We rent feed and transfer axes to machine shops, and the servo motors come back knocked about, soaked in coolant and often due on a different machine the next day. I'd like our own permanent-magnet servo motor for the fleet, about 2,000 a year. It has to give 38 N m at standstill, 110 N m peak and 3,000 rpm from our 400 V drives, in 40 °C air with no fan and no coolant lines. With the power off it must hold a standing axis against 40 N m. The drive needs the rotor's position as soon as it's switched on, and it should be able to read which motor it's been plugged into.

It bolts to the machines we already have: an IEC FF215 flange with a 180 j6 pilot 4 mm high and four 14 mm holes on a 215 mm circle, and a plain 32 k6 shaft end 60 mm long for a clamping hub. Belts pull on the middle of that shaft end with up to 1,500 N, plus 300 N along the shaft either way, and I want 12,000 hours from the bearings at that load and full speed. The bay behind the flange face is 215 mm wide, 280 mm high from the flange's lower edge and 520 mm deep, not counting plugs. The power cable has to leave toward the rear. Its plug has an M36 x 1.5 coupling, with three phases, earth and four small contacts. The signal cable has a twelve-pin M23 plug.

Keep it under 60 kg. Fitters will hang it from a hoist, so give them somewhere to hook on. It should be sealed to IP65, and we need to get at the feedback electronics without stripping the motor.

**Design reasoning**

## What the numbers ask for

The shaft end sees 110 N m and 1,500 N, 30 mm in front of the flange face. At its 32 mm diameter, 110 N m gives 16 × 110,000 / (π × 32³) = 17 MPa in shear and the belt gives 14 MPa in bending. Together that is 33 MPa, or about 100 MPa if the notch at the step triples it, against some 250 MPa of fatigue strength in C45. Strength is easy. The hard parts are heat without a fan, a brake gap that must survive that heat, and seals that sit on a hot case.

## Long and slim, or short and fat

Torque follows rotor surface, radius and magnetic shear. A rotor 97 mm across the magnets and 200 mm long has 0.061 m² of surface. At 13 kPa, a fair figure without a fan, it gives 0.061 × 13,000 × 0.0485 = 38 N m.

| Choice | Option | Result |
|---|---|---|
| Proportions | rotor 97 × 200 mm, stator 160 mm | fits the bay; chosen |
| | rotor 137 × 100 mm, same torque | stator scales to about 226 mm, wider than the 215 mm bay |
| Fixed bearing | rear, beside the brake | brake gap stays within about 0.03 mm when warm; chosen |
| | front | gap opens by 0.37 mm when warm |
| Position sensor | resolver | only windings and iron at the hot shaft; chosen |
| | optical encoder | optics and electronics in a space estimated at 108 °C |
| Housing | extruded | straight fins and the same section from end to end; chosen |
| | cast tube | 1° of draft over 340 mm adds 6 mm to each wall |

## Making the torque

The stator has 36 slots and the rotor six poles. Each phase takes 27 A for 38 N m at 1.4 N m/A, and 80 A gives 112 N m. At 3,000 rpm the back voltage is 1.4 / √3 × 314 = 254 V between phases, which leaves room on a 400 V supply.

The core is 400 bonded sheets of 0.5 mm electrical steel, to keep eddy losses down at speed. Twenty-four magnets sit in four rows on steel hubs. Each row is turned 2.5° from the last, a quarter of a slot pitch, to cancel cogging. Glass tape binds them and leaves a 1 mm air gap.

## Keeping the core tight in a hot housing

At speed I estimate 560 W of loss. With 7 W/K from the case, that is 80 K over 40 °C air: a skin at 120 °C.

Aluminium then outgrows the steel core by 160 × 11.5e-6 × 100 = 0.18 mm, so a light fit would come loose. The core is 160.26 mm in a 160 mm bore and goes in with the housing at 170 °C. About 0.08 mm of grip remains hot, but only 0.02 mm at the bottom of the core's tolerance, and a slightly wide bore could take that too. Two 8 mm dowels therefore back it up. At 110 N m they would carry 1,375 N, or 14 MPa in shear.

The housing's four corners are stepped in, which leaves 11 mm from each bolt's centre for M12 heads, 9 mm in radius, behind the motor's flange.

## Bearings and the brake's 0.3 mm gap

The brake is a bought 48 N m permanent-magnet unit that releases at 24 V. Its field body sits in a 140.04 mm register in the rear shield, since the hub turns inside it with only 0.5 mm all round.

With the 6206 rear bearing fixed 8 mm from the brake's seat, 8 mm of aluminium and 35.7 mm of steel stand against 44 mm of steel on the shaft. The gap barely moves. The resolver carrier clamps the outer ring with four M3 screws. At 1 N m each gives about 1.7 kN, so 6.7 kN stands against 700 N of thrust and spring load when cold. Warm, the aluminium seat outgrows the 16 mm steel ring by about 0.02 mm, and the clamping force left must be worked out before release, and the clamp made springier if that is less than the thrust.

The 6208 front bearing floats. Over 333 mm the housing outgrows the shaft by about 0.4 mm, and there is 1 mm before the retainer. A wave spring loads it with 400 N.

With the bearings 350 mm apart, the front carries 1,500 × 404 / 350 = 1,730 N, about 1,800 N with the rotor's weight, or 1,850 N with the spring's thrust counted in. The rear carries up to 300 N radially and 700 N axially, equivalent to 0.56 × 300 + 1.67 × 700 = 1,340 N. Life at 3,000 rpm:

- Front: (29 / 1.85)³ million turns = 21,000 h.
- Rear: (19.5 / 1.34)³ million turns = 17,000 h.

## Position, identity and two plugs that must not meet

The resolver gives the angle within a turn at switch-on. Its stator turns in the carrier for commutation and is then clamped. A small board behind it is to carry the motor's data memory, which isn't in the model yet and must stand 125 °C as the board's plugs do.

The power plug leaves rearward, 131 mm above the axis. A signal socket pointing straight up would run its plug into it, so the feedback cover is turned 24° to bring the signal cable out beside it.

Three phase leads, two brake leads and two sensor leads rise through a grommet into the power box. Earth has its own M5 screw in the housing. Ten leads join the signal socket to the board, and six join the board to the resolver. Nothing on the rotor needs a wire.

## Pieces and how they are made

| Piece | Material | Process and what it asks |
|---|---|---|
| Housing | 6063-T6 | extruded, bored; constant section |
| Drive flange, rear shield, feedback cover | A356 | gravity die cast, machined; draft, stock on seats |
| Power box, hood | A380 | die cast; openings that cores can leave |
| Laminations | M400-50A | progressive die; one shape for all 400 |
| Shaft | C45 | turned, seal track hardened, seats ground |
| Rotor hubs | S235 | turned, broached, honed |
| Balancing discs | stainless 303 | turned, honed |
| Spacer sleeve | 11SMnPb30 | turned |
| Resolver carrier | 6061-T6 | turned in two chuckings |
| Bearing retainer | S355 | laser cut, zinc plated |
| Clamp ring, rotor washer | stainless 304 | laser cut |
| Lid | 5052-H32 | laser cut, painted |
| Socket plates | 6061-T6 | laser cut, tapped, painted |
| Gaskets | FKM | die cut |
| Grommet | FKM | moulded |
| Feedback board | FR4 | etched, soldered |

Bearings, brake, resolver, magnets, sockets, shaft seal, O-rings, spring, keys, circlips and shims are bought. All rubber is FKM because the case runs above 100 °C.

## Putting it together and getting back in

1. Wind and impregnate the core, then shrink it into the housing from the front, against a shoulder. Fit dowels and grommet.
2. Build and balance the rotor, then add the flange with its spring, bearing and retainer.
3. Guide the rotor in on a fixture, because the magnets pull hard.
4. Fit the rear shield with the brake, then shim, sleeve, bearing, circlip and carrier. One shim sets the gap and the other takes up the end play.
5. Fit and set the resolver, then the board, cover and power box.

Four lid screws open the way to the board. Four more free the cover from its seat, with its harness unplugged, and the resolver lies behind the board. A front bearing change means drawing the rotor on the fixture again.

## Check against the brief

| Target | Verdict |
|---|---|
| 38 N m at standstill, 40 °C, no fan | to be tested; 38 N m by calculation, but one phase can then carry 1.41 × 27 = 38 A, and its heat must be worked out |
| 110 N m peak | to be tested; 112 N m at 80 A if the iron doesn't saturate, which needs a field calculation; the power contacts are rated 50 A, so their maker must say how long they bear the peak, and the drive must keep within that |
| 3,000 rpm at 400 V | met without load, 254 V of back voltage; to be tested under load |
| Hold 40 N m | not assured until the wave spring is stronger; rated 48 N m, to be tested hot and under the 300 N pull |
| 12,000 h at 1,500 N and 300 N | to be tested; 17,000 h fatigue life, but grease life at about 120 °C is unproven: the bearing maker must give it, and a longer-lived grease goes in if it falls short |
| Flange, shaft end, plugs | met in nominal size: pilot 180 × 4 mm, four 14 mm holes on 215 mm, shaft end 32 × 60 mm, M36 with 3 + PE + 4 contacts, M23 with 12; j6 and k6 must go on the drawings; four screw sinks interrupt the pilot's rim |
| Bay 215 × 280 × 520 mm | met, 192 × 248 × 458 mm |
| Under 60 kg | met by estimate, 37 kg fixed + 14 kg turning = 51 kg |
| IP65 | to be tested |
| Knocks and coolant | not shown; sockets to be knock-tested, FKM to be checked in the shops' coolants |
| Position and identity at switch-on | position met by the resolver; identity to be tested once a memory chip is chosen and added, as it is not modelled |
| Hoisting | two M8 threads for DIN 580 eyes, which bear 95 kg each at 45° against 51 kg; level hang to be tested |
| Access to feedback electronics | met, four lid screws |
| 2,000 a year | processes suit it; not costed |

Weak spots I don't accept (the model still has the 400 N wave spring and lacks the hot-surface warning):

- The wave spring falls to about 340 N warm, and 0.3 mm of scatter can take 50 N more, so a full 300 N pull may press it back, open the brake gap by up to about 0.1 mm and let a loaded axis go. Before release it must give way to a stronger one that keeps more than 300 N even then and leaves the rear bearing its 12,000 hours.
- The skin can burn a hand. Before release the case must carry a hot-surface warning that tells fitters to let it cool before they handle it.

Weak spots I accept:

- Lasting torque falls to an estimated 30 N m at 3,000 rpm.
- The shaft end draws back by about 0.4 mm when warm, so hubs are set 1 mm clear of the flange.
- The brake holds a standing axis and is no service brake.

design.py (build123d, millimetres) builds the pieces and their assembly, and ends with product, the parts list, where each made piece names the folder of its shop programs. Its other words: bodies: what moves as one, the first standing still; joins: how the copies of a body hold; joints: a tree, each at 0 in the pose drawn; cables: drawn only; order: each copy with the way it comes from, and how far; show: about six seconds of the product at work; stands: false if it is held, hung or bolted down; mounted: what a wall, door or bench holds; in_place: wound, tied or threaded where it sits; yearly: how many are made in a year; spec: the ratings, loads, sizes and flows of such a product; drives: what moves each axis; tools: tool points with their payload; tolerances: datums, sizes and fits that matter, by piece. Part 1 of 2:

FILE: design.py
"""The flange face is x = 0 and the shaft points to +x. Round pieces are built about their own z axis.
Turned outlines are rows of (diameter, z) or (diameter, z, chamfer)."""
import functools
import math

from build123d import *


# Threads, seals
PITCH = {3: 0.5, 4: 0.7, 5: 0.8, 6: 1.0, 8: 1.25, 12: 1.75, 20: 1.5, 30: 1.5}
CLEAR = {3: 3.4, 4: 4.5, 5: 5.5, 6: 6.6, 8: 9}
DRILL_POINT, DRILL_PAST = 140, 3  # tap drills go three pitches past the thread
LEAD_IN = 0.5
GASKET, GASKET_GAP = 1, 0.8  # 55 Shore A sheet, free and squeezed
CORD, CORD_GROOVE = 2, 2.65  # O-rings
DIAGONALS = (45, 135, 225, 315)

# Drive flange: IEC 60072 FF215, pilot 180 j6
FLANGE, FLANGE_T, FLANGE_CORNER = 192, 18, 21
AXIS_Z = FLANGE / 2
PILOT_D, PILOT_H, PILOT_BORE = 180, 4, 166
MOUNT_CIRCLE, MOUNT_HOLE = 215, 14
TIE_R, TIE_DEPTH, TIE_SINK_D, TIE_SINK = 88, 19, 15, 9  # M8 screws of both shields
FRONT_HUB_D, FLANGE_WEB, FLANGE_RIB, FLANGE_RIBS = 106, 11, 8, 8

# Housing
HOUSING, HOUSING_L, LEDGE, LEDGE_R = 191, 340, 65, 10
FIN_SLOT_AT, FIN_SLOT_W, FIN_SLOT_DEPTH = (50, 59), 6, 7
FLUTE_AT, FLUTE_W, FLUTE_DEPTH = 39, 5, 2
BORE, BORE_CHAMFER, EXTRUDED_BORE, REAR_SEAT_L = 160, 1, 157, 12
EYE_RING, EYE_ROOM = 36, 0.6  # the ring of a lifting eye, and its room to turn beside the wall
EYE_Y = LEDGE + EYE_ROOM + EYE_RING / 2
EYES, EYE_FACE_D, EYE_FACE_DEPTH, EYE_DEPTH = ((-242, -EYE_Y), (-78, EYE_Y)), 21, 0.5, 16  # M8 for DIN 580 lifting eyes
HOUSING_END = -FLANGE_T - HOUSING_L
SPIGOT_D, SPIGOT_H, SPIGOT_BORE, SPIGOT_ROOT, GROOVE_AT = BORE - 0.04, 8, 148, 157, 2

# Stator
STACK_X, STACK_L, STATOR_D, STATOR_BORE = -76, 200, BORE + 0.26, 100  # shrunk into the housing at 170 C, and still tight when the motor is hot
STATOR_BAND = 0.06  # over and under the outside diameter
SHEET = 0.5  # electrical steel, insulated and bonded by its varnish
SHEETS = round(STACK_L / SHEET)
STATOR_SEAT_L = STACK_L - STACK_X - FLANGE_T  # to the shoulder on which the stack stops
# Two dowels from the underside lock the stack, should the housing ever overheat
DOWEL, DOWEL_HOLE, DOWELS_X, NOTCH, POCKET_L = (8, 16), 7.97, (-127, -227), (8.1, 2.5), 10
DOWEL_TIP = BORE / 2 - NOTCH[1]
POLES, SLOTS, SLOT_MOUTH = 6, 36, 2.5
SLOT_ENDS = ((54, 2.4), (65.5, 3.4))  # radius and half width of a slot's two round ends
RESIN = 0.1  # between a slot and its liner
SLOT_PITCH = 360 / SLOTS
HEAD_R, HEAD_GAP, TIER, TIER_T = (69.5, 77), 3, 10, 9.5  # three-plane winding heads
PHASES = {"U": (0, -4), "V": (2, 0), "W": (1, 4)}  # tier, and slots from the top

# Rotor
HUBS, HUB_D, HUB_BORE, HUB_HOLE, HUB_HOLE_R = 4, 88, 48, 10, 33
HUB_L = STACK_L / HUBS
MAGNET_D, MAGNET_ARC, BANDAGE_D = 97, 50, 98
DISC_D, DISC_T = 96, 6
HUB_CLIP, HUB_CLIP_X = (45.5, 1.75, 1.85), STACK_X - STACK_L - DISC_T - 0.3  # DIN 471: groove diameter, thickness, groove width
HUB_KEY, HUB_KEY_SEAT, HUB_KEYWAY = (14, 9, 180), 5.5, 27.8  # DIN 6885
BRAKE_KEY, BRAKE_KEY_SEAT, BRAKE_KEYWAY = (10, 8, 22), 5, 20.8  # DIN 6885

# Bearings: bore, outside, width. The rear one is fixed beside the brake, between the shield's shoulder and the resolver carrier,
# so that heat leaves the brake's air gap as it is set. The front one floats against a wave spring.
FRONT_BEARING, FRONT_BEARING_X = (40, 80, 18), -15  # 6208
REAR_BEARING, REAR_BEARING_X = (30, 62, 16), -366  # 6206
FRONT_SHOULDER_X, REAR_CLIP_X = FRONT_BEARING_X - FRONT_BEARING[2], REAR_BEARING_X - REAR_BEARING[2]
FRONT_CLIP, REAR_CLIP = (37.5, 1.75, 1.85), (28.6, 1.5, 1.6)  # DIN 471
SEAL, SEAL_X, SEAL_GRIP = (36, 62, 7), -8, 0.3  # DIN 3760, its lip toward the machine
RETAINER_D, RETAINER_BORE, RETAINER_T, RETAINER_R = 108, 72, 4, 46.5
FLOAT = 1  # room between the front bearing and its retainer, for the housing's growth and the tolerances
SPRING_BORE, SPRING_D, SPRING_STRIP, SPRING_H = 69, 79, 0.8, 3  # the wave spring as fitted
NIP = 0.2  # a clamping piece stands this far off its seat, and bears on the ring alone

# Holding brake
BRAKE_X, BRAKE_BORE, BRAKE_HUB_D, BRAKE_HUB_L, ARMATURE_T, BRAKE_GAP = -312, 35, 52, 30, 10, 0.3
BRAKE_D, BRAKE_FLANGE_D, BRAKE_FLANGE_T, BRAKE_SCREW_R = 112, 140, 7, 63
BRAKE_SEAT = BRAKE_FLANGE_D + 0.04  # the rear shield's register, which centres the field body round the turning hub
GAP_SHIM, PLAY_SHIM, SHIM = (35, 45), (30, 42), 0.5  # DIN 988, picked from 0.1 to 1: one sets the air gap, one takes up the end play
SLEEVE_D, SLEEVE_BORE, SLEEVE_L = 39, 30.2, BRAKE_X - BRAKE_HUB_L - SHIM - REAR_BEARING_X

# Rear shield
SHIELD_D, SHIELD_RIM, SHIELD_DISH_D, SHIELD_T = 186, 11, 142, 17
SHIELD_EAR, SHIELD_EAR_H, SHIELD_HUB_D, SHIELD_HUB_H, SHIELD_BOSS = 12, 18, 108, 25, 8
NECK_H, NECK_ROOT = 7, 81  # the spigot under the cover
CAST_DRAFT, SPOT_FACE = 3, 2

# Feedback cover
COVER_X, COVER_D, COVER_L, COVER_FLANGE_T, COVER_LEAN = HOUSING_END - SHIELD_HUB_H, 93, 68, 7, 24
COVER_SEAT, COVER_SEAT_L, COVER_BORE = 84, 8, 83
COVER_SCREW_R, COVER_EAR, COVER_EAR_H, COVER_SINK_D, COVER_SINK = 62, 7.5, 10, 10, 5
COVER_RIBS = tuple(a + COVER_LEAN for a in DIAGONALS)
LID_D, LID_T, LID_SCREW_R, LID_EAR = 91, 3, 45, 4
LID_GASKET, LID_GAP = 2, 1.6  # free and squeezed: thick enough to follow the lid where it bows between its screws
SIGNAL_Z, SIGNAL_PAD_H, SIGNAL_PLATE, SIGNAL_PITCH, SIGNAL_THREAD = 33, 48, 41, 33, 20
SIGNAL_D, SIGNAL_L, SIGNAL_INSERT, SIGNAL_PORT = 23, 21, 16, 18  # M23 x 1 thread for the feedback cable's plug
SIGNAL_PLATE_T, SIGNAL_FACE = 4, SIGNAL_PLATE + 1
SIGNAL_LAND = 4  # of its gasket: narrow enough for the four small screws to squeeze it
SIGNAL_CORD, POWER_CORD, CORD_SQUEEZED = 1, 1.5, 0.75  # O-rings under the sockets' shoulders
COUPLING_Z = 5.5  # where the coupling threads begin
PIN_TAIL = 2
DIE_DRAFT, CORE_DRAFT = 1, 1.5

# Resolver, size 21, and its board
RESOLVER_X, RESOLVER_D, RESOLVER_L, RESOLVER_ROTOR_D, RESOLVER_BORE = -394, 52.4, 25, 32, 17
CARRIER_X = COVER_X - NECK_H - NIP
CARRIER_D, CARRIER_FLANGE_D, CARRIER_FLANGE_T, CARRIER_BORE = 66, 80, 4, 48
CARRIER_NOSE = REAR_CLIP_X - CARRIER_X  # it clamps the rear bearing's outer ring; its screws are tightened to 1 N m
CARRIER_SEAT = CARRIER_X - RESOLVER_X
CARRIER_L = CARRIER_SEAT + RESOLVER_L - NIP
CARRIER_SCREW_R, POST_R, POST_H, CLAMP_T, CLAMP_BORE, CLAMP_D = 36.5, 29.5, 10, 3, 47, 69
WASHER_D, WASHER_T = 24, 4  # its screw is tightened to 2 N m
BOARD_D, BOARD_FLATS, BOARD_T, BOARD_HOLE, PLUG_Y, PLUG_H, PLUG_PITCH = 70, 54, 1.6, 3.2, 18, 8, 2
CLAMP_X = RESOLVER_X - RESOLVER_L
BOARD_X = CLAMP_X - CLAMP_T - POST_H

# Power box
BOX_X, FOOT, FOOT_T, FOOT_R, FOOT_PITCH = -328.5, 51, 4, 5, 40
BOX_W, BOX_H, BOX_CREST, BOX_CORNER, BOX_EAVE = 43, 56, 28, 9.5, 11
POWER_H, POWER_FACE, POWER_NECK, POWER_PLATE, POWER_PITCH, POWER_THREAD = 35, -33.5, -24, 40, 31, 30
POWER_D, POWER_L, POWER_PORT, POWER_PLATE_T = 36, 18, 26, 8  # M36 x 1.5 thread for the power cable's plug
SPLIT_AT = (2.5, 0, 37)  # middle of the 45 degree face that the hood closes
HOOD_L, HOOD_W, HOOD_WAIST, HOOD_T, HOOD_H, HOOD_CREST, HOOD_PITCH = 48, 41, 20, 3, 16.5, 18, 35
HOOD_WALL = 2.5
ROOM, WINDOW, THROAT = (37, 31), (27, 21), (27, 33)
LEAD_HOLE, LEAD_X = 21, BOX_X - 6
GROMMET_WALL, GROMMET_L, GROMMET_BARB = 1.5, 18, 0.7
EARTH_X, EARTH_DEPTH, LUG_T, LUG_BARREL, LOCK_T = BOX_X + 12, 10, 1, (0, -8, 13), 0.5  # M5
DEPTH = {3: 7, 4: 9, 5: 13, 6: 11}  # of tapped holes
PLATE_DEPTH = 6  # of the M3 holes under the socket plates

# Shaft: plain end 32 k6 x 60 for a clamping hub, with a DIN 332 centre thread. Each step is its diameter and the x at which it ends.
SHAFT_END = 60
SHAFT = {
    "end": (32.01, 0),
    "seal": (SEAL[0], SEAL_X - 1),
    "front bearing": (FRONT_BEARING[0] + 0.01, FRONT_SHOULDER_X),
    "front neck": (47, STACK_X + DISC_T + 8),
    "collar": (55, STACK_X + DISC_T),
    "hubs": (HUB_BORE + 0.05, STACK_X - STACK_L - DISC_T - 6),
    "rear neck": (42, BRAKE_X + SHIM),
    "brake": (BRAKE_BORE - 0.02, BRAKE_X - BRAKE_HUB_L + 0.5),
    "rear bearing": (REAR_BEARING[0] + 0.01, REAR_CLIP_X - 5),
    "tail neck": (24, RESOLVER_X),
    "resolver": (RESOLVER_BORE - 0.02, CLAMP_X + 0.5),
}
SHAFT_BANDS = {"front bearing": [-0.008, 0.003], "rear bearing": [-0.008, 0.001]}  # k5, under and over these sizes
SHAFT_TAIL = SHAFT["resolver"][1]
FRONT_CENTRE, REAR_CENTRE = (12, 28, 15), (6, 16, 8)  # thread, depth, mouth of the 60 degree cone
HUB_KEY_X, BRAKE_KEY_X = STACK_X - STACK_L / 2, BRAKE_X - BRAKE_HUB_L / 2
KEY_SEATS = ((HUB_KEY, HUB_BORE / 2 - HUB_KEY_SEAT, HUB_KEY_X), (BRAKE_KEY, BRAKE_BORE / 2 - BRAKE_KEY_SEAT, BRAKE_KEY_X))

# Turned outlines
FRONT_HUB_Z, FLANGE_FLOOR = FRONT_SHOULDER_X - FLOAT, FRONT_BEARING_X + SPRING_H
FLANGE_PILOT = [(PILOT_BORE, PILOT_H), (PILOT_D, PILOT_H, 1), (PILOT_D, 0)]
FLANGE_SEAL_SEAT = [(PILOT_BORE, 0), (SEAL[1], 0, 1), (SEAL[1], SEAL_X), (SEAL[1] - 6, SEAL_X)]
FLANGE_BEARING_SEAT = [(FRONT_HUB_D, FRONT_HUB_Z), (FRONT_BEARING[1], FRONT_HUB_Z, 1), (FRONT_BEARING[1], FLANGE_FLOOR), (SEAL[1] - 6, FLANGE_FLOOR), (SEAL[1] - 6, SEAL_X)]
FLANGE_SPIGOT = [(SPIGOT_BORE, -FLANGE_T - SPIGOT_H), (SPIGOT_D, -FLANGE_T - SPIGOT_H, 1), (SPIGOT_D, -FLANGE_T)]
SHIELD_L, SHIELD_FLOOR = SHIELD_HUB_H + NECK_H, HOUSING_END - REAR_BEARING_X
SHIELD_SPIGOT = [(BRAKE_SEAT, -SPIGOT_H), (SPIGOT_D, -SPIGOT_H, 1), (SPIGOT_D, 0)]
SHIELD_REGISTER = [(SPIGOT_D, -SPIGOT_H), (BRAKE_SEAT, -SPIGOT_H, LEAD_IN), (BRAKE_SEAT, 0)]
SHIELD_NECK = [(2 * CARRIER_SCREW_R, SHIELD_L), (COVER_SEAT - 0.06, SHIELD_L, LEAD_IN), (COVER_SEAT - 0.06, SHIELD_HUB_H)]
SHIELD_SEAT = [(2 * CARRIER_SCREW_R, SHIELD_L), (REAR_BEARING[1], SHIELD_L, 1), (REAR_BEARING[1], SHIELD_FLOOR), (REAR_BEARING[1] - 10, SHIELD_FLOOR), (REAR_BEARING[1] - 10, 0)]
CARRIER_FRONT = [(55, -CARRIER_NOSE), (REAR_BEARING[1] - 0.05, -CARRIER_NOSE, LEAD_IN), (REAR_BEARING[1] - 0.05, 0), (CARRIER_FLANGE_D, 0)]
CARRIER_BARREL = [(2 * POST_R, CARRIER_L), (CARRIER_D, CARRIER_L, LEAD_IN), (CARRIER_D, CARRIER_FLANGE_T), (CARRIER_FLANGE_D, CARRIER_FLANGE_T, LEAD_IN), (CARRIER_FLANGE_D, 0)]
CARRIER_INSIDE = [(2 * POST_R, CARRIER_L), (RESOLVER_D + 0.04, CARRIER_L, LEAD_IN), (RESOLVER_D + 0.04, CARRIER_SEAT), (CARRIER_BORE, CARRIER_SEAT), (CARRIER_BORE, -CARRIER_NOSE)]


def polar(r, angle):
    return r * math.cos(math.radians(angle)), r * math.sin(math.radians(angle))


def circle_of(r, angles=DIAGONALS):
    return [polar(r, a) for a in angles]


def square_of(pitch):
    return [(x * pitch / 2, y * pitch / 2) for x, y in ((1, 1), (-1, 1), (-1, -1), (1, -1))]


def plug_pins(ways):
    """The contacts of a two-row plug in the order of their numbers, from its middle."""
    return [((k // 2 - (ways / 2 - 1) / 2) * PLUG_PITCH, (k % 2 - 0.5) * PLUG_PITCH) for k in range(ways)]


def lean(height, draft):
    return height * math.tan(math.radians(draft))


BRAKE_SCREWS = circle_of(BRAKE_SCREW_R, (0, 90, 180, 270))
CARRIER_SCREWS = circle_of(CARRIER_SCREW_R)
POSTS = circle_of(POST_R, [a - COVER_LEAN for a in DIAGONALS])
HUB_HOLES = circle_of(HUB_HOLE_R, range(30, 360, 360 // POLES))
FOOT_SCREWS = [(BOX_X + x, y) for x, y in square_of(FOOT_PITCH)]
HOOD_SCREWS = [(0, HOOD_PITCH / 2), (0, -HOOD_PITCH / 2)]
POWER_PINS, AUX_PINS = circle_of(7), circle_of(9, (0, 90, 180, 270))
SIGNAL_PINS = circle_of(6, range(10, 360, 40)) + circle_of(2.4, (30, 150, 270))


def outline(rows):
    """A turned outline as (radius, z) points, with its chamfers."""
    points, out = [Vector(row[0] / 2, row[1]) for row in rows], []
    for k, (row, p) in enumerate(zip(rows, points)):
        ends = [p + (points[j % len(rows)] - p).normalized() * row[2] for j in (k - 1, k + 1)] if len(row) > 2 else [p]
        out += [(e.X, e.Y) for e in ends]
    return out


def shaft_rows():
    """The shaft's outline from the drive end to the tail, with a lead-in on every step."""
    sizes = [(0, SHAFT_END), *SHAFT.values(), (0, SHAFT_TAIL)]
    rows = [sizes[0]]
    for (before, start), (d, end), (after, _) in zip(sizes, sizes[1:], sizes[2:]):
        rows += [(d, start, LEAD_IN) if d > before else (d, start), (d, end, LEAD_IN) if d > after else (d, end)]
    return rows + [sizes[-1]]


def ring_rows(bore, d, length, edge=LEAD_IN):
    return [(bore, 0, edge), (d, 0, edge), (d, length, edge), (bore, length, edge)]


def groove_rows(root, z, width):
    return [(root, z), (root + 4, z), (root + 4, z + width), (root, z + width)]


class Turned(BasePartObject):
    """An outline revolved about z."""

    def __init__(self, rows, mode=Mode.ADD):
        section = Face(Wire.make_polygon([(r, 0, z) for r, z in outline(rows)]))
        super().__init__(Solid.revolve(section, 360, Axis.Z), mode=mode)


class TappedHole(Turned):
    """A blind thread at its major diameter, and the tap drill's hole beyond it."""

    def __init__(self, d, depth):
        core, floor = round(d - PITCH[d], 1), -depth - DRILL_PAST * PITCH[d]
        super().__init__([(0, 0), (d, 0), (d, -depth), (core, -depth), (core, floor), (0, floor - lean(core / 2, 90 - DRILL_POINT / 2))], Mode.SUBTRACT)


UP = (Align.CENTER, Align.CENTER, Align.MIN)
DOWN = (Align.CENTER, Align.CENTER, Align.MAX)
SPLIT = Plane(SPLIT_AT, x_dir=(1, 0, -1), z_dir=(1, 0, 1))
PORT = Plane((POWER_FACE, 0, POWER_H), x_dir=(0, -1, 0), z_dir=(-1, 0, 0))


def from_below(points, z):
    return [Pos(x, y, z) * Rot(180, 0, 0) for x, y in points]


def from_above(points, z):
    return [Pos(x, y, z) for x, y in points]


def on_housing(x, y, height=HOUSING / 2):
    """A place on the housing's top, in the housing's own coordinates."""
    return y, height, x + FLANGE_T


# ---------------------------------------------------------------- frame

def housing_section():
    with BuildSketch() as section:
        Rectangle(HOUSING, 2 * LEDGE)
        Rectangle(2 * LEDGE, HOUSING)
        level = lambda h: [v for v in section.vertices() if abs(max(abs(v.X), abs(v.Y)) - h) < 0.01]
        fillet(level(LEDGE), LEDGE_R)
        with PolarLocations(HOUSING / 2, 4):
            with Locations(*[(0, side * y) for y in FIN_SLOT_AT for side in (1, -1)]):
                Rectangle(2 * FIN_SLOT_DEPTH, FIN_SLOT_W, mode=Mode.SUBTRACT)
            with Locations((0, FLUTE_AT), (0, -FLUTE_AT)):
                Rectangle(2 * FLUTE_DEPTH, FLUTE_W, mode=Mode.SUBTRACT)
        fillet(level(HOUSING / 2), 1)
        fillet(level(HOUSING / 2 - FIN_SLOT_DEPTH) + level(HOUSING / 2 - FLUTE_DEPTH), 0.6)
        Circle(EXTRUDED_BORE / 2, mode=Mode.SUBTRACT)
    return section.sketch


def make_housing():
    top = lambda *place: Plane(on_housing(*place), z_dir=(0, 1, 0))
    with BuildPart() as housing:
        extrude(housing_section(), -HOUSING_L, dir=(0, 0, 1))
        for end, depth in ((Pos(0, 0, 0), STATOR_SEAT_L), (Pos(0, 0, -HOUSING_L) * Rot(180, 0, 0), REAR_SEAT_L)):
            with Locations(end):
                CounterSinkHole(BORE / 2, BORE / 2 + BORE_CHAMFER, depth, 90)
        with Locations(*from_above(circle_of(TIE_R), 0), *from_below(circle_of(TIE_R), -HOUSING_L)):
            TappedHole(8, TIE_DEPTH)
        with Locations(*[top(x, y, LEDGE - EYE_FACE_DEPTH) for x, y in EYES]):
            Cylinder(EYE_FACE_D / 2, LEDGE_R, align=UP, mode=Mode.SUBTRACT)
            TappedHole(8, EYE_DEPTH)
        with Locations(*[top(x, y) for x, y in FOOT_SCREWS]):
            TappedHole(4, DEPTH[4])
        with Locations(top(EARTH_X, 0)):
            TappedHole(5, EARTH_DEPTH)
        with Locations(*[top(x, 0, -DOWEL_TIP) for x in DOWELS_X]):
            Cylinder(DOWEL_HOLE / 2, HOUSING / 4, align=DOWN, mode=Mode.SUBTRACT)
        with Locations(top(LEAD_X, 0)):
            CounterSinkHole(LEAD_HOLE / 2, LEAD_HOLE / 2 + LEAD_IN, HOUSING / 4, 90)
    return housing.part


def flange_outline():
    with BuildSketch() as plate:
        Rectangle(FLANGE, FLANGE)
        chamfer(plate.vertices(), FLANGE_CORNER)
    return plate.sketch


def flange_pockets():
    """The cast pockets between the bearing hub, the spigot and the ribs"""
    depth = 30
    spread = lean(depth, CAST_DRAFT)
    inner, outer = FRONT_HUB_D / 2 + 2, SPIGOT_BORE / 2 - 2
    with BuildPart() as pockets:
        with BuildSketch(Plane.XZ) as ring:
            Polygon((inner - spread, -FLANGE_WEB - depth), (outer + spread, -FLANGE_WEB - depth), (outer, -FLANGE_WEB), (inner, -FLANGE_WEB), align=None)
            fillet(ring.vertices().group_by(Axis.Y)[-1], 3)
        revolve(axis=Axis.Z)
        with BuildSketch(Plane((0, 0, 1 - FLANGE_WEB), z_dir=(0, 0, -1))):
            with PolarLocations((inner + outer) / 2, FLANGE_RIBS):
                Rectangle(outer - inner + 8, FLANGE_RIB)
        extrude(amount=FLANGE_T - FLANGE_WEB + 4, taper=CAST_DRAFT, mode=Mode.SUBTRACT)
    return pockets.part


def make_drive_flange():
    pockets = flange_pockets()
    with BuildPart() as flange:
        extrude(flange_outline(), -FLANGE_T, dir=(0, 0, 1))
        chamfer(flange.edges().group_by(Axis.Z)[-1], LEAD_IN)
        Turned([(PILOT_BORE, 0), *FLANGE_PILOT])
        middle = (FRONT_HUB_D + SPIGOT_BORE) / 2
        Turned([(0, FRONT_HUB_Z), (middle, FRONT_HUB_Z), (middle, -FLANGE_T - SPIGOT_H), *FLANGE_SPIGOT[1:], (0, -FLANGE_T)])
        add(pockets, mode=Mode.SUBTRACT)
        Turned(groove_rows(SPIGOT_ROOT, -FLANGE_T - GROOVE_AT - CORD_GROOVE, CORD_GROOVE), Mode.SUBTRACT)
        Turned([(0, 1), (SEAL[1] + 10, 1), (SEAL[1] + 10, 0), *FLANGE_SEAL_SEAT[1:-1], *FLANGE_BEARING_SEAT[::-1], (FRONT_HUB_D, FRONT_HUB_Z - 1), (0, FRONT_HUB_Z - 1)], Mode.SUBTRACT)
        with Locations(*circle_of(MOUNT_CIRCLE / 2)):
            Hole(MOUNT_HOLE / 2)
        with Locations(*from_above(circle_of(TIE_R), PILOT_H)):
            CounterBoreHole(CLEAR[8] / 2, TIE_SINK_D / 2, PILOT_H + TIE_SINK)
        with Locations(*from_below(circle_of(RETAINER_R), FRONT_HUB_Z)):
            TappedHole(5, DEPTH[5])
    return flange.part


def shield_body(stock=0):
    """The cast outside of the rear shield: dished disc, four ears, hub and four bosses. Stock raises the faces that are machined."""
    with BuildPart() as body:
        with BuildSketch(Plane.XZ) as section:
            hub, top = SHIELD_HUB_D / 2, SHIELD_HUB_H + stock
            Polygon((0, 0), (SHIELD_D / 2, 0), (SHIELD_D / 2 - lean(SHIELD_RIM, CAST_DRAFT), SHIELD_RIM), (SHIELD_DISH_D / 2, SHIELD_T),
                    (hub + lean(SHIELD_HUB_H - SHIELD_T, CAST_DRAFT), SHIELD_T), (hub - lean(stock, CAST_DRAFT), top), (0, top), align=None)
            fillet([v for v in section.vertices() if 1 < v.Y < SHIELD_T + 1], 3)
        revolve(axis=Axis.Z)
        with BuildSketch():
            with PolarLocations(TIE_R - 10, 4, 45):
                SlotCenterToCenter(20, 2 * SHIELD_EAR + 1)
        extrude(amount=SHIELD_EAR_H, taper=CAST_DRAFT)
        with BuildSketch():
            with PolarLocations(COVER_SCREW_R - 8, 4, 45):
                SlotCenterToCenter(16, 2 * SHIELD_BOSS + 2)
        extrude(amount=SHIELD_HUB_H + stock, taper=CAST_DRAFT)
    return body.part


def make_rear_shield():
    body = shield_body()
    with BuildPart() as shield:
        add(body)
        Turned([*SHIELD_REGISTER[:0:-1], *SHIELD_SPIGOT[1:]])
        Turned([(0, SHIELD_L), *SHIELD_NECK[1:], (0, SHIELD_HUB_H)])
        Turned([(0, SHIELD_L + 1), (SHIELD_SEAT[0][0], SHIELD_L + 1), *SHIELD_SEAT, (0, 0)], Mode.SUBTRACT)
        Turned(groove_rows(SPIGOT_ROOT, -GROOVE_AT - CORD_GROOVE, CORD_GROOVE), Mode.SUBTRACT)
        Turned(groove_rows(NECK_ROOT, SHIELD_HUB_H + GROOVE_AT, CORD_GROOVE), Mode.SUBTRACT)
        with Locations(*from_above(circle_of(TIE_R), SHIELD_EAR_H)):
            CounterBoreHole(CLEAR[8] / 2, TIE_SINK_D / 2, SPOT_FACE)
        with Locations(*from_above(circle_of(COVER_SCREW_R), SHIELD_HUB_H)):
            TappedHole(5, DEPTH[5])
        with Locations(*from_above(CARRIER_SCREWS, SHIELD_L)):
            TappedHole(3, DEPTH[3])
        with Locations(*from_below(BRAKE_SCREWS, 0)):
            TappedHole(6, DEPTH[6])
    return shield.part


def flat_ring(d, bore, thickness, holes=(), hole=0):
    with BuildPart() as ring:
        with BuildSketch():
            Circle(d / 2)
            Circle(bore / 2, mode=Mode.SUBTRACT)
            for place in holes:
                with Locations(place):
                    Circle(hole / 2, mode=Mode.SUBTRACT)
        extrude(amount=thickness)
    return ring.part


def make_bearing_retainer():
    """Keeps the front bearing and its spring in the flange while the rotor is put in or drawn out."""
    return flat_ring(RETAINER_D, RETAINER_BORE, RETAINER_T, circle_of(RETAINER_R), CLEAR[5])


# ---------------------------------------------------------------- stator

def slot_shape(inset=0.0, ends=SLOT_ENDS):
    """A pear-shaped slot along +x, between parallel-sided teeth."""
    (r0, w0), (r1, w1) = [(r, w - inset) for r, w in ends]
    flare = math.degrees(math.asin((w1 - w0) / (r1 - r0)))
    at = lambda r, w, side: Vector(r, 0) + Vector(*polar(w, side * (90 + flare)))
    with BuildSketch() as slot:
        with BuildLine():
            ThreePointArc(at(r0, w0, 1), (r0 - w0, 0), at(r0, w0, -1))
            Line(at(r0, w0, -1), at(r1, w1, -1))
            ThreePointArc(at(r1, w1, -1), (r1 + w1, 0), at(r1, w1, 1))
            Line(at(r1, w1, 1), at(r0, w0, 1))
        make_face()
    return slot.sketch


def make_stator_lamination():
    slot = slot_shape()
    with BuildPart() as lamination:
        with BuildSketch():
            Circle(STATOR_D / 2)
            Circle(STATOR_BORE / 2, mode=Mode.SUBTRACT)
            with PolarLocations(0, SLOTS, SLOT_PITCH / 2):
                add(slot, mode=Mode.SUBTRACT)
            with PolarLocations(STATOR_BORE / 2, SLOTS, SLOT_PITCH / 2):
                Rectangle(6, SLOT_MOUTH, mode=Mode.SUBTRACT)
            with Locations((BORE / 2, 0)):
                Rectangle(2 * NOTCH[1], NOTCH[0], mode=Mode.SUBTRACT)
        extrude(amount=SHEET)
    return lamination.part


def head_end(tier):
    """How far a tier of the winding head stands out of the stack."""
    return HEAD_GAP + tier * TIER + TIER_T


def make_winding(tier):
    """One phase: six coils in series, each of seven turns of 6 mm2 over five slots. Its two ends lie in the slots beside +x."""
    # Wire, slot liners, wedges and the tape round the heads are one solid
    first, span, half = SLOT_PITCH / 2, 5 * SLOT_PITCH, STACK_L / 2 + head_end(tier)
    middle, width = sum(HEAD_R) / 2, HEAD_R[1] - HEAD_R[0]
    side, leg = slot_shape(RESIN), slot_shape(-0.3, (SLOT_ENDS[0], (middle, width / 2)))
    with BuildPart() as end_turn:
        with BuildSketch(Plane.XY.offset(half - TIER_T)):
            SlotArc(Edge.make_circle(middle, start_angle=first, end_angle=first + span), width)
        extrude(amount=TIER_T)
        fillet(end_turn.edges().filter_by(Plane.XY), 2.5)
    with BuildPart() as knee:
        extrude(Pos(0, 0, half - TIER_T - 0.2) * leg, TIER_T + 0.4, dir=(0, 0, 1))
        fillet(knee.edges().group_by(Axis.Z)[-1], 2)
    with BuildPart() as coil:
        with Locations(Rot(0, 0, first), Rot(0, 0, first + span)):
            add(knee.part)
        add(end_turn.part)
        mirror(about=Plane.XY)
        for angle in (first, first + span):
            extrude(Rot(0, 0, angle) * side, half - TIER_T / 2, both=True)
    with BuildPart() as winding:
        with PolarLocations(0, POLES):
            add(coil.part)
        for k in range(1, POLES):  # the links from coil to coil, at the rear
            with Locations(Rot(0, 0, k * 360 / POLES) * Pos(middle, 0, TIER_T / 2 - half) * Rot(90, 0, 0)):
                Cylinder(1.5, 10)
    return winding.part


def make_thermistor():
    with BuildPart() as sensor:
        Box(6, 14, 3, align=UP)
        fillet(sensor.edges().filter_by(Axis.Z), 2)
    return sensor.part


# ---------------------------------------------------------------- rotor

def make_shaft():
    with BuildPart() as shaft:
        Turned(shaft_rows())
        Turned(groove_rows(FRONT_CLIP[0], FRONT_BEARING_X, FRONT_CLIP[2]), Mode.SUBTRACT)
        for (root, _, width), x in ((HUB_CLIP, HUB_CLIP_X), (REAR_CLIP, REAR_CLIP_X)):
            Turned(groove_rows(root, x - width, width), Mode.SUBTRACT)
        for (width, height, length), floor, x in KEY_SEATS:
            with BuildSketch(Plane((floor, 0, x), x_dir=(0, 0, 1), z_dir=(1, 0, 0))):
                SlotOverall(length, width)
            extrude(amount=height, mode=Mode.SUBTRACT)
        for place, (thread, depth, mouth) in ((Pos(0, 0, SHAFT_END), FRONT_CENTRE), (Pos(0, 0, SHAFT_TAIL) * Rot(180, 0, 0), REAR_CENTRE)):
            with Locations(place):
                TappedHole(thread, depth)
                Turned([(0, 0), (mouth, 0), (0, -lean(mouth / 2, 60))], Mode.SUBTRACT)
    return shaft.part


def make_key(width, height, length):
    with BuildPart() as key:
        with BuildSketch(Plane((0, 0, 0), x_dir=(0, 0, 1), z_dir=(1, 0, 0))):
            SlotOverall(length, width)
        extrude(amount=height)
        chamfer(key.edges().filter_by(Plane.YZ), 0.4)
    return key.part


def make_rotor_hub():
    with BuildPart() as hub:
        Turned(ring_rows(HUB_BORE, HUB_D, HUB_L))
        Box(HUB_KEYWAY, HUB_KEY[0], HUB_L, align=(Align.MIN, Align.CENTER, Align.MIN), mode=Mode.SUBTRACT)
        with Locations(*HUB_HOLES):
            Hole(HUB_HOLE / 2)
    return hub.part


def make_balancing_disc():
    with BuildPart() as disc:
        Turned(ring_rows(HUB_BORE, DISC_D, DISC_T))
    return disc.part


def make_magnet():
    with BuildPart() as magnet:
        with BuildSketch(Plane.XZ.rotated((0, 0, -MAGNET_ARC / 2))):
            with Locations((HUB_D / 2 + 0.05, 0.25)):
                Rectangle((MAGNET_D - HUB_D) / 2 - 0.05, HUB_L - 0.5, align=Align.MIN)
        revolve(axis=Axis.Z, revolution_arc=MAGNET_ARC)
    return magnet.part


def make_bandage():
    return flat_ring(BANDAGE_D, MAGNET_D + 0.04, STACK_L)


def make_spacer_sleeve():
    with BuildPart() as sleeve:
        Turned(ring_rows(SLEEVE_BORE, SLEEVE_D, SLEEVE_L))
    return sleeve.part


def make_shim(bore, d):
    return flat_ring(d, bore + 0.1, SHIM)


def make_rotor_washer():
    return flat_ring(WASHER_D, CLEAR[6], WASHER_T)


def make_bearing_inner(bore, d, width):
    with BuildPart() as ring:
        land = bore + 0.32 * (d - bore)
        Turned([(bore, 0, 1), (land, 0), (land, width), (bore, width, 1)])
    return ring.part


def make_bearing_outer(bore, d, width):
    """The outer ring with balls, cage and both shields as one solid"""
    with BuildPart() as ring:
        lip, land = bore + 0.32 * (d - bore) + 0.1, d - 0.28 * (d - bore)
        Turned([(lip, 0.6), (land, 0.6), (land, 0), (d, 0, 1), (d, width, 1), (land, width), (land, width - 0.6), (lip, width - 0.6)])
    return ring.part


def make_circlip(root, thickness, _):
    with BuildPart() as clip:
        with BuildSketch():
            with Locations((-0.8, 0)):
                Circle(root / 2 + 3.2)
            lugs = [(root / 2 + 2.4, side * 3.6) for side in (1, -1)]
            with Locations(*lugs):
                Circle(2.8)
                Circle(1.1, mode=Mode.SUBTRACT)
            Circle(root / 2, mode=Mode.SUBTRACT)
            Rectangle(root, 2, align=(Align.MIN, Align.CENTER), mode=Mode.SUBTRACT)
        extrude(amount=thickness)
    return clip.part


def make_shaft_seal():
    bore, d, width = SEAL
    with BuildPart() as seal:
        Turned([(d + SEAL_GRIP, 0), (d + SEAL_GRIP, width, 0.6), (bore + 3, width), (bore - 0.4, 2.5), (bore - 0.4, 2), (bore + 2, 0.8), (bore + 6, 0.8), (bore + 6, width - 2), (d - 5, width - 2), (d - 5, 0)])
    return seal.part


def make_wave_spring():
    """Four waves, as fitted between the drive flange and the front bearing's outer ring."""
    height, strip, inner, outer = SPRING_H, SPRING_STRIP, SPRING_BORE / 2, SPRING_D / 2
    with BuildPart() as wave:
        for angle in range(0, 91, 9):
            with BuildSketch(Plane.XZ.rotated((0, 0, angle))):
                with Locations((inner, (height - strip) * math.sin(math.radians(2 * angle)) ** 2)):
                    Rectangle(outer - inner, strip, align=Align.MIN)
        loft(ruled=True)
    with BuildPart() as spring:
        with PolarLocations(0, 4):
            add(wave.part)
    return spring.part


def make_brake_field():
    length = BRAKE_X - ARMATURE_T - BRAKE_GAP - HOUSING_END
    with BuildPart() as field:
        Turned([(BRAKE_HUB_D + 1, 0), (BRAKE_FLANGE_D, 0, 1), (BRAKE_FLANGE_D, BRAKE_FLANGE_T), (BRAKE_D, BRAKE_FLANGE_T), (BRAKE_D, length),
                (BRAKE_D - 12, length), (BRAKE_D - 12, length - 2), (BRAKE_D - 36, length - 2), (BRAKE_D - 36, length), (BRAKE_HUB_D + 1, length)])
        with Locations(*BRAKE_SCREWS):
            Hole(CLEAR[6] / 2)
    return field.part


def make_brake_armature():
    with BuildPart() as armature:
        Turned([(BRAKE_BORE, 0, 1), (BRAKE_D - 16, 0, 1), (BRAKE_D - 16, ARMATURE_T / 2), (BRAKE_D, ARMATURE_T / 2), (BRAKE_D, ARMATURE_T),
                (BRAKE_HUB_D, ARMATURE_T), (BRAKE_HUB_D, BRAKE_HUB_L), (BRAKE_BORE, BRAKE_HUB_L)])
        Box(BRAKE_KEYWAY, BRAKE_KEY[0], BRAKE_HUB_L, align=(Align.MIN, Align.CENTER, Align.MIN), mode=Mode.SUBTRACT)
    return armature.part


# ---------------------------------------------------------------- feedback

def make_resolver_carrier():
    with BuildPart() as carrier:
        Turned([*CARRIER_FRONT[1:], *CARRIER_BARREL[-2:0:-1], *CARRIER_INSIDE[1:]])
        with Locations(*CARRIER_SCREWS):
            Hole(CLEAR[3] / 2)
        with Locations(*from_above(POSTS, CARRIER_L)):
            TappedHole(3, DEPTH[3])
    return carrier.part


def make_resolver_stator():
    with BuildPart() as stator:
        Turned(ring_rows(RESOLVER_ROTOR_D + 0.6, RESOLVER_D, RESOLVER_L))
    return stator.part


def make_resolver_rotor():
    with BuildPart() as rotor:
        Turned(ring_rows(RESOLVER_BORE, RESOLVER_ROTOR_D, RESOLVER_L))
    return rotor.part


def make_clamp_ring():
    return flat_ring(CLAMP_D, CLAMP_BORE, CLAMP_T, circle_of(POST_R), CLEAR[3])


def make_board_post():
    with BuildPart() as post:
        with BuildSketch():
            RegularPolygon(2.75, 6, major_radius=False)
        extrude(amount=POST_H)
        Cylinder(1.5, 8, align=DOWN)
        with Locations((0, 0, POST_H)):
            Hole(1.5, 6)
    return post.part


def make_feedback_board():
    with BuildPart() as board:
        with BuildSketch():
            Circle(BOARD_D / 2)
            Rectangle(BOARD_D + 2, BOARD_FLATS, mode=Mode.INTERSECT)
            with Locations(*circle_of(POST_R)):
                Circle(BOARD_HOLE / 2, mode=Mode.SUBTRACT)
        extrude(amount=BOARD_T)
    return board.part


def make_board_plug(ways):
    """A shrouded two-row header and the keyed plug that is pushed into it, as one solid"""
    row = ways / 2 * PLUG_PITCH
    with BuildPart() as plug:
        Box(row + 4.5, 6.5, 6, align=UP)
        Box(row + 1, 4.5, PLUG_H, align=UP)
        with Locations((0, 3.25, 2)):
            Box(2 * PLUG_PITCH, 2, 4, align=UP, mode=Mode.SUBTRACT)
    return plug.part


def cover_body(stock=0):
    """The outside of the cover as it is cast, with its socket pad toward +y. Stock lengthens the rear end."""
    with BuildPart() as body:
        with BuildSketch():
            Circle(COVER_D / 2)
        extrude(amount=COVER_L + stock, taper=DIE_DRAFT)
        with BuildSketch():
            with PolarLocations(LID_SCREW_R, 4, COVER_RIBS[0]), Locations(Rot(0, 0, 180)):
                Circle(LID_EAR + lean(COVER_L, DIE_DRAFT))
        extrude(amount=COVER_L + stock, taper=DIE_DRAFT)
        fillet([e for e in body.edges() if e.bounding_box().size.Z > 1 and abs(e.center().Y) > 1], 2)
        with BuildSketch():
            Circle(SHIELD_HUB_D / 2)
        extrude(amount=COVER_FLANGE_T, taper=2 * DIE_DRAFT)
        with BuildSketch():
            with PolarLocations(COVER_SCREW_R - 10, 4, COVER_RIBS[0]):
                SlotCenterToCenter(20, 2 * COVER_EAR)
        extrude(amount=COVER_EAR_H, taper=2 * DIE_DRAFT)
        length = SIGNAL_Z + SIGNAL_PLATE / 2
        for z in (0, length):
            spread = lean(length - z, DIE_DRAFT)
            with BuildSketch(Plane.XY.offset(z)):
                Rectangle(SIGNAL_PLATE + 2 * spread, SIGNAL_PAD_H + 0.7 + spread, align=(Align.CENTER, Align.MIN))
        loft()
    return body.part


SIGNAL_PAD = Plane((0, SIGNAL_PAD_H, SIGNAL_Z), x_dir=(1, 0, 0), z_dir=(0, 1, 0))
COVER_MOUTH = COVER_BORE - 2 * lean(COVER_L, CORE_DRAFT)


def make_feedback_cover():
    body = cover_body()
    with BuildPart() as cover:
        add(body)
        Turned([(0, 0), (COVER_BORE, 0), (COVER_MOUTH, COVER_L), (0, COVER_L)], Mode.SUBTRACT)
        Turned([(0, 0), (COVER_SEAT + 2, 0), (COVER_SEAT, 1), (COVER_SEAT, COVER_SEAT_L), (0, COVER_SEAT_L)], Mode.SUBTRACT)
        with Locations(*from_above(circle_of(COVER_SCREW_R, COVER_RIBS), COVER_EAR_H)):
            CounterBoreHole(CLEAR[5] / 2, COVER_SINK_D / 2, COVER_SINK)
        with Locations(*from_above(circle_of(LID_SCREW_R, COVER_RIBS), COVER_L)):
            TappedHole(3, DEPTH[3])
        with Locations(SIGNAL_PAD):
            Box(SIGNAL_FACE + 2, SIGNAL_FACE, 2, align=UP, mode=Mode.SUBTRACT)
            Hole(SIGNAL_PORT / 2, SIGNAL_PAD_H / 2)
            with Locations(*square_of(SIGNAL_PITCH)):
                TappedHole(3, PLATE_DEPTH)
    return cover.part


def lid_plate(thickness, bore=0):
    with BuildPart() as lid:
        with BuildSketch() as plan:
            Circle(LID_D / 2)
            with Locations(*circle_of(LID_SCREW_R)):
                Circle(LID_EAR)
            fillet([v for v in plan.vertices() if abs(math.hypot(v.X, v.Y) - LID_D / 2) < 0.01 and abs(v.Y) > 1], 2)
            with Locations(*circle_of(LID_SCREW_R)):
                Circle(CLEAR[3] / 2, mode=Mode.SUBTRACT)
            if bore:
                Circle(bore / 2, mode=Mode.SUBTRACT)
        extrude(amount=thickness)
    return lid.part


def make_cover_lid():
    return lid_plate(LID_T)


def make_lid_gasket():
    return lid_plate(LID_GASKET, math.ceil(COVER_MOUTH))


def square_plate(side, corner, pitch, bore, thickness):
    with BuildPart() as plate:
        with BuildSketch():
            RectangleRounded(side, side, corner)
            Circle(bore / 2, mode=Mode.SUBTRACT)
            with Locations(*square_of(pitch)):
                Circle(CLEAR[3] / 2, mode=Mode.SUBTRACT)
        extrude(amount=thickness)
    return plate.part


def make_signal_plate():
    return square_plate(SIGNAL_PLATE, 2, SIGNAL_PITCH, SIGNAL_THREAD, SIGNAL_PLATE_T)


def make_signal_gasket():
    return square_plate(SIGNAL_PLATE, 2, SIGNAL_PITCH, SIGNAL_PLATE - 2 * SIGNAL_LAND, GASKET)


def make_socket_shell(d, length, thread, reach, insert, cord):
    """A screw-in round receptacle; z = 0 is the shoulder that seats on its plate, with a groove for its O-ring."""
    shoulder, groove, depth = thread + 4 * cord, thread + 2.8 * cord, CORD_SQUEEZED * cord
    with BuildPart() as shell:
        Turned([(insert, -reach), (thread, -reach), (thread, depth), (groove, depth), (groove, 0), (shoulder, 0), (shoulder, 4), (d - 1.5, 4), (d - 1.5, COUPLING_Z),
                (d, COUPLING_Z, LEAD_IN), (d, length, LEAD_IN), (d - 3.5, length, 0.3), (d - 3.5, length - 11), (insert, length - 11), *collar_rows(insert)[::-1]])
        with Locations((0, d / 2 - 1.75, length - 11)):  # the key that clocks the plug
            Box(2, 2, 9, align=UP)
    return shell.part


def collar_rows(d):
    """The collar by which an insulator sits in its shell, and a contact in its insulator"""
    return [(d, 0), (d + 1, 0), (d + 1, 3), (d, 3)]


def contact_rows(d, length, reach):
    return [(0, -reach - PIN_TAIL), (d, -reach - PIN_TAIL), *collar_rows(d), (d, length - 2, d / 4), (0, length - 2)]


def make_socket_insert(d, length, reach, *contacts):
    with BuildPart() as insert:
        Turned([(0, -reach), (d, -reach), *collar_rows(d), (d, length - 10), (0, length - 10)])
        for pin, places in contacts:
            with Locations(*places):
                Turned(contact_rows(pin, length, reach), Mode.SUBTRACT)
    return insert.part


def make_contact(d, length, reach):
    with BuildPart() as pin:
        Turned(contact_rows(d, length, reach))
    return pin.part


# ---------------------------------------------------------------- power box

def box_scallops():
    """Room for the two rear screws of the foot, and their driver."""
    with BuildPart() as scallops:
        with Locations(*from_above([p for p in square_of(FOOT_PITCH) if p[0] < 0], FOOT_T)):
            Cone(4.2, 4.2 + lean(BOX_H, DIE_DRAFT), BOX_H, align=UP)
    return scallops.part


def box_body():
    """The outside of the angle box: foot, tower with eaves and screw scallops, and the square collar toward the rear."""
    half, crest, scallops = BOX_W / 2, BOX_CREST / 2, box_scallops()
    with BuildPart() as body:
        with BuildSketch(Plane.XY.offset(FOOT_T)):
            Polygon((POWER_FACE, -half), (half - BOX_CORNER, -half), (half, -crest), (half, crest), (half - BOX_CORNER, half), (POWER_FACE, half), align=None)
        extrude(amount=BOX_H - FOOT_T, taper=DIE_DRAFT)
        fillet([e for e in body.edges() if e.bounding_box().size.Z > 1 and e.center().X > 0], 2)
        with BuildSketch(Plane.YZ.offset(POWER_NECK)):
            Polygon((-half - 1, 0), (half + 1, 0), (half, BOX_H - BOX_EAVE), (crest, BOX_H), (-crest, BOX_H), (-half, BOX_H - BOX_EAVE), align=None)
        extrude(amount=FOOT, mode=Mode.INTERSECT)
        split(bisect_by=SPLIT, keep=Keep.BOTTOM)
        collar = POWER_NECK - POWER_FACE
        with BuildSketch(PORT.offset(-collar)):
            RectangleRounded(POWER_PLATE + 0.6, POWER_PLATE + 0.6, 4.3)
        extrude(amount=collar, taper=2 * DIE_DRAFT)
        add(scallops, mode=Mode.SUBTRACT)
        with BuildSketch():
            RectangleRounded(FOOT, FOOT, FOOT_R)
        extrude(amount=FOOT_T, taper=3 * DIE_DRAFT)
    return body.part


def box_room():
    """What the core forms from below: the wiring room and the window under the hood"""
    with BuildPart() as room:
        with BuildSketch():
            RectangleRounded(*ROOM, 7)
        extrude(amount=BOX_H, taper=CORE_DRAFT)
        split(bisect_by=SPLIT.offset(-3), keep=Keep.BOTTOM)
        with BuildSketch():
            with Locations((SPLIT_AT[0], 0)):
                RectangleRounded(WINDOW[0] + 1, WINDOW[1] + 2, 5)
        extrude(amount=BOX_H, taper=CORE_DRAFT)
        split(bisect_by=SPLIT, keep=Keep.BOTTOM)
    return room.part


def box_port():
    """What the slide forms from the rear: the way to the socket"""
    with BuildPart() as port:
        with BuildSketch(Plane(PORT.origin, x_dir=(0, 1, 0), z_dir=(1, 0, 0))):
            RectangleRounded(*THROAT, 8)
        extrude(amount=18, taper=2 * CORE_DRAFT)
    return port.part

def make_power_box():
    body, room, port = box_body(), box_room(), box_port()
    with BuildPart() as box:
        add(body)
        add([room, port], mode=Mode.SUBTRACT)
        with Locations(*square_of(FOOT_PITCH)):
            Cylinder(CLEAR[4] / 2, FOOT_T, align=UP, mode=Mode.SUBTRACT)
        with Locations(PORT):
            with Locations(*square_of(POWER_PITCH)):
                TappedHole(3, PLATE_DEPTH)
        with Locations(SPLIT):
            with Locations(*HOOD_SCREWS):
                TappedHole(3, PLATE_DEPTH)
    return box.part


def hood_outline():
    with BuildSketch() as plan:
        end, crest, waist, half = HOOD_L / 2, BOX_CREST / 2 + 0.5, HOOD_WAIST / 2, HOOD_W / 2 + 0.5
        Polygon((end, -crest), (end, crest), (waist, half), (-waist, half), (-end, crest), (-end, -crest), (-waist, -half), (waist, -half), align=None)
        fillet(plan.vertices(), 1.5)
    return plan.sketch


def hood_roof(wall=0):
    """The roof whose two slopes carry on the box's top and front; with a wall, the room under it."""
    foot, top = (0, HOOD_H - wall) if wall else (HOOD_T, HOOD_H)
    with BuildPart() as roof:
        for z in (foot, top):
            with BuildSketch(Plane.XY.offset(z)):
                Rectangle(HOOD_CREST + 2 * (HOOD_H - z) - 4 * wall, BOX_CREST - 2 * wall - 2 * lean(z, 2 * CORE_DRAFT))
        loft()
        fillet([e for e in roof.edges() if e.center().Z > foot + 1], 1.2)
    return roof.part


def make_box_hood():
    roof, room = hood_roof(), hood_roof(HOOD_WALL)
    with BuildPart() as hood:
        extrude(hood_outline(), HOOD_T, dir=(0, 0, 1))
        with BuildSketch(Plane.XZ):
            Trapezoid(HOOD_CREST + 2 * HOOD_H, HOOD_H, 45, align=(Align.CENTER, Align.MIN))
        extrude(amount=HOOD_W, both=True, mode=Mode.INTERSECT)
        add(roof)
        add(room, mode=Mode.SUBTRACT)
        with Locations(*HOOD_SCREWS):
            Hole(CLEAR[3] / 2)
    return hood.part


def make_hood_gasket():
    plan = hood_outline()
    with BuildPart() as gasket:
        with BuildSketch():
            add(plan)
            RectangleRounded(HOOD_L - 8, WINDOW[1] + 1, 4, mode=Mode.SUBTRACT)
            with Locations(*HOOD_SCREWS):
                Circle(CLEAR[3] / 2, mode=Mode.SUBTRACT)
        extrude(amount=GASKET)
    return gasket.part


def make_foot_gasket():
    with BuildPart() as gasket:
        with BuildSketch():
            RectangleRounded(FOOT, FOOT, FOOT_R)
            RectangleRounded(*ROOM, 7, mode=Mode.SUBTRACT)
            with Locations(*square_of(FOOT_PITCH)):
                Circle(CLEAR[4] / 2, mode=Mode.SUBTRACT)
        extrude(amount=GASKET)
    return gasket.part


def make_power_plate():
    return square_plate(POWER_PLATE, 4, POWER_PITCH, POWER_THREAD, POWER_PLATE_T)


def make_power_gasket():
    return square_plate(POWER_PLATE, 4, POWER_PITCH, POWER_THREAD + 1, GASKET)


def make_lead_grommet():
    """Lines the housing's lead hole: a flange above the wall, a barb below it."""
    bore, barb, tip = LEAD_HOLE - 2 * GROMMET_WALL, LEAD_HOLE + 2 * GROMMET_BARB, -GROMMET_L - GROMMET_WALL
    flange = LEAD_HOLE + 2 * GROMMET_WALL
    with BuildPart() as grommet:
        Turned([(bore, GROMMET_WALL), (flange, GROMMET_WALL), (flange, 0), (LEAD_HOLE, 0), (LEAD_HOLE, -GROMMET_L), (barb, -GROMMET_L), (barb, tip, 1), (bore, tip)])
        fillet(grommet.edges().filter_by(GeomType.CIRCLE).group_by(SortBy.RADIUS)[0], 0.8)
    return grommet.part


def make_earth_lug():
    """A ring terminal with its barrel bent up."""
    with BuildPart() as lug:
        with BuildSketch():
            Circle(5)
            Rectangle(5, -LUG_BARREL[1], align=(Align.CENTER, Align.MAX))
            Circle(2.65, mode=Mode.SUBTRACT)
        extrude(amount=LUG_T)
        with Locations(LUG_BARREL):
            Cylinder(2.8, LUG_BARREL[2], align=DOWN)
    return lug.part


# ---------------------------------------------------------------- standard parts

@functools.cache
def make_cap_screw(d, length):
    """ISO 4762."""
    head, key = {3: (5.5, 2.5), 4: (7, 3), 5: (8.5, 4), 6: (10, 5), 8: (13, 6)}[d]
    with BuildPart() as screw:
        Turned([(0, -length), (d, -length, 0.1 * d), (d, 0), (head, 0), (head, d, 0.1 * d), (0, d)])
        with BuildSketch(Plane.XY.offset(d)):
            RegularPolygon(key / 2, 6, major_radius=False)
        extrude(amount=-0.55 * d, mode=Mode.SUBTRACT)
    return screw.part


@functools.cache
def make_pan_screw(length):
    """ISO 7045 M3."""
    with BuildPart() as screw:
        Turned([(0, -length), (3, -length, 0.3), (3, 0), (5.6, 0), (5.6, 1.1), (4.8, 1.9), (3.2, 2.4), (0, 2.4)])
        with BuildSketch(Plane.XY.offset(2.4)):
            Rectangle(3, 0.7)
            Rectangle(0.7, 3)
        extrude(amount=-1.4, mode=Mode.SUBTRACT)
    return screw.part


def make_o_ring(bore, cord=CORD):
    with BuildPart() as ring:
        Torus((bore + cord) / 2, cord / 2)
    return ring.part


def make_dowel(d, length):
    """ISO 2338."""
    with BuildPart() as dowel:
        Turned([(0, 0), (d, 0, 0.1 * d), (d, length, 0.1 * d), (0, length)])
    return dowel.part


def make_earth_washer():
    """DIN 137 M5, pressed flat."""
    return flat_ring(10, 5.3, LOCK_T)


# ---------------------------------------------------------------- places

def ahead(x, turn=0):
    """On the axis at x, with z toward the shaft end and y up."""
    return Plane((x, 0, AXIS_Z), x_dir=(0, 1, 0), z_dir=(1, 0, 0)).location * Rot(0, 0, turn)


def astern(x, turn=0):
    """On the axis at x, with z toward the rear and y up."""
    return Plane((x, 0, AXIS_Z), x_dir=(0, -1, 0), z_dir=(-1, 0, 0)).location * Rot(0, 0, turn)


def spread_on(place, points, z, piece):
    return [place * Pos(x, y, z) * piece for x, y in points]


TOP_Z = AXIS_Z + HOUSING / 2
KEY_UP = 90
SQUEEZED = Pos(0, 0, (GASKET_GAP - GASKET) / 2)
ON_GASKET = Pos(0, 0, GASKET_GAP)
AT_COVER = astern(COVER_X, -COVER_LEAN)
AT_LID = astern(COVER_X - COVER_L)
AT_BOARD = astern(BOARD_X, -COVER_LEAN)
AT_PAD = AT_COVER * SIGNAL_PAD.location
AT_SIGNAL = AT_PAD * Pos(0, 0, GASKET_GAP + SIGNAL_PLATE_T)
AT_BOX = Pos(BOX_X, 0, TOP_Z + GASKET_GAP)
AT_SPLIT, AT_PORT = AT_BOX * SPLIT.location, AT_BOX * PORT.location
AT_POWER = AT_PORT * Pos(0, 0, GASKET_GAP + POWER_PLATE_T)
SIGNAL_TAILS, POWER_TAILS = [face * Pos(0, 0, GASKET_GAP - PIN_TAIL) for face in (AT_PAD, AT_PORT)]
AT_EARTH = Pos(EARTH_X, 0, TOP_Z)
HEAD_X = STACK_X - STACK_L - head_end(2)
AT_THERMISTOR = astern(HEAD_X, 112) * Pos(sum(HEAD_R) / 2, 0, 0)
RING_AT = GROOVE_AT + CORD_GROOVE / 2
# The laminations lie notch up; those round a dowel lie notch down and form its pocket.
SHEET_X = [STACK_X - (k + 1) * SHEET for k in range(SHEETS)]
STACK = [(x, -KEY_UP if any(abs(x + SHEET / 2 - dowel) < POCKET_L / 2 for dowel in DOWELS_X) else KEY_UP) for x in SHEET_X]
# Each row of magnets is turned a quarter of a slot pitch against the last, to cancel cogging.
MAGNETS = [(STACK_X - (row + 1) * HUB_L, pole * 360 / POLES + (row - (HUBS - 1) / 2) * SLOT_PITCH / HUBS) for row in range(HUBS) for pole in range(POLES)]

if __name__ == "__main__":
    lamination, hub, magnet, disc, spigot_ring = make_stator_lamination(), make_rotor_hub(), make_magnet(), make_balancing_disc(), make_o_ring(SPIGOT_ROOT)
    phase = {name: ahead(HUB_KEY_X, 90 + slots * SLOT_PITCH) * make_winding(tier) for name, (tier, slots) in PHASES.items()}
    assembly = Compound(children=[
        ahead(-FLANGE_T) * make_housing(),  # Housing-1
        ahead(0) * make_drive_flange(),  # Drive flange-1
        astern(HOUSING_END) * make_rear_shield(),  # Rear shield-1
        *[ahead(x) * spigot_ring for x in (-FLANGE_T - RING_AT, HOUSING_END + RING_AT)],  # Spigot O-ring
        *spread_on(ahead(0), circle_of(TIE_R), -TIE_SINK, make_cap_screw(8, 25)),  # Flange screw
        *spread_on(astern(HOUSING_END), circle_of(TIE_R), SHIELD_EAR_H - SPOT_FACE, make_cap_screw(8, 30)),  # Shield screw
        *[ahead(x, turn) * lamination for x, turn in STACK],  # Stator lamination
        *spread_on(Pos(0, 0, AXIS_Z), [(x, 0) for x in DOWELS_X], -DOWEL_TIP - DOWEL[1], make_dowel(*DOWEL)),  # Stator dowel
        phase["U"],  # Stator winding U-1
        phase["V"],  # Stator winding V-1
        phase["W"],  # Stator winding W-1
        AT_THERMISTOR * make_thermistor(),  # Thermistor-1
        ahead(0, KEY_UP) * make_shaft(),  # Shaft-1
        ahead(HUB_KEY_X, KEY_UP) * Pos(KEY_SEATS[0][1], 0, 0) * make_key(*HUB_KEY),  # Hub key-1
        ahead(BRAKE_KEY_X, KEY_UP) * Pos(KEY_SEATS[1][1], 0, 0) * make_key(*BRAKE_KEY),  # Brake key-1
        *[ahead(STACK_X - (k + 1) * HUB_L, KEY_UP) * hub for k in range(HUBS)],  # Rotor hub
        *[ahead(x) * disc for x in (STACK_X, STACK_X - STACK_L - DISC_T)],  # Balancing disc
        astern(HUB_CLIP_X) * make_circlip(*HUB_CLIP),  # Hub circlip-1
        *[ahead(x, turn) * magnet for x, turn in MAGNETS],  # Rotor magnet
        ahead(STACK_X - STACK_L) * make_bandage(),  # Bandage-1
        ahead(FRONT_SHOULDER_X) * make_bearing_inner(*FRONT_BEARING),  # Front bearing inner-1
        ahead(FRONT_SHOULDER_X) * make_bearing_outer(*FRONT_BEARING),  # Front bearing outer-1
        ahead(FRONT_BEARING_X) * make_wave_spring(),  # Wave spring-1
        astern(FRONT_HUB_Z) * make_bearing_retainer(),  # Bearing retainer-1
        *spread_on(astern(FRONT_HUB_Z), circle_of(RETAINER_R), RETAINER_T, make_cap_screw(5, 12)),  # Retainer screw
        ahead(FRONT_BEARING_X) * make_circlip(*FRONT_CLIP),  # Front circlip-1
        astern(SEAL_X + SEAL[2]) * make_shaft_seal(),  # Shaft seal-1
        ahead(HOUSING_END) * make_brake_field(),  # Brake field-1
        astern(BRAKE_X, KEY_UP) * make_brake_armature(),  # Brake armature-1
        *spread_on(ahead(HOUSING_END), BRAKE_SCREWS, BRAKE_FLANGE_T, make_cap_screw(6, 16)),  # Brake screw
        ahead(BRAKE_X) * make_shim(*GAP_SHIM),  # Gap shim-1
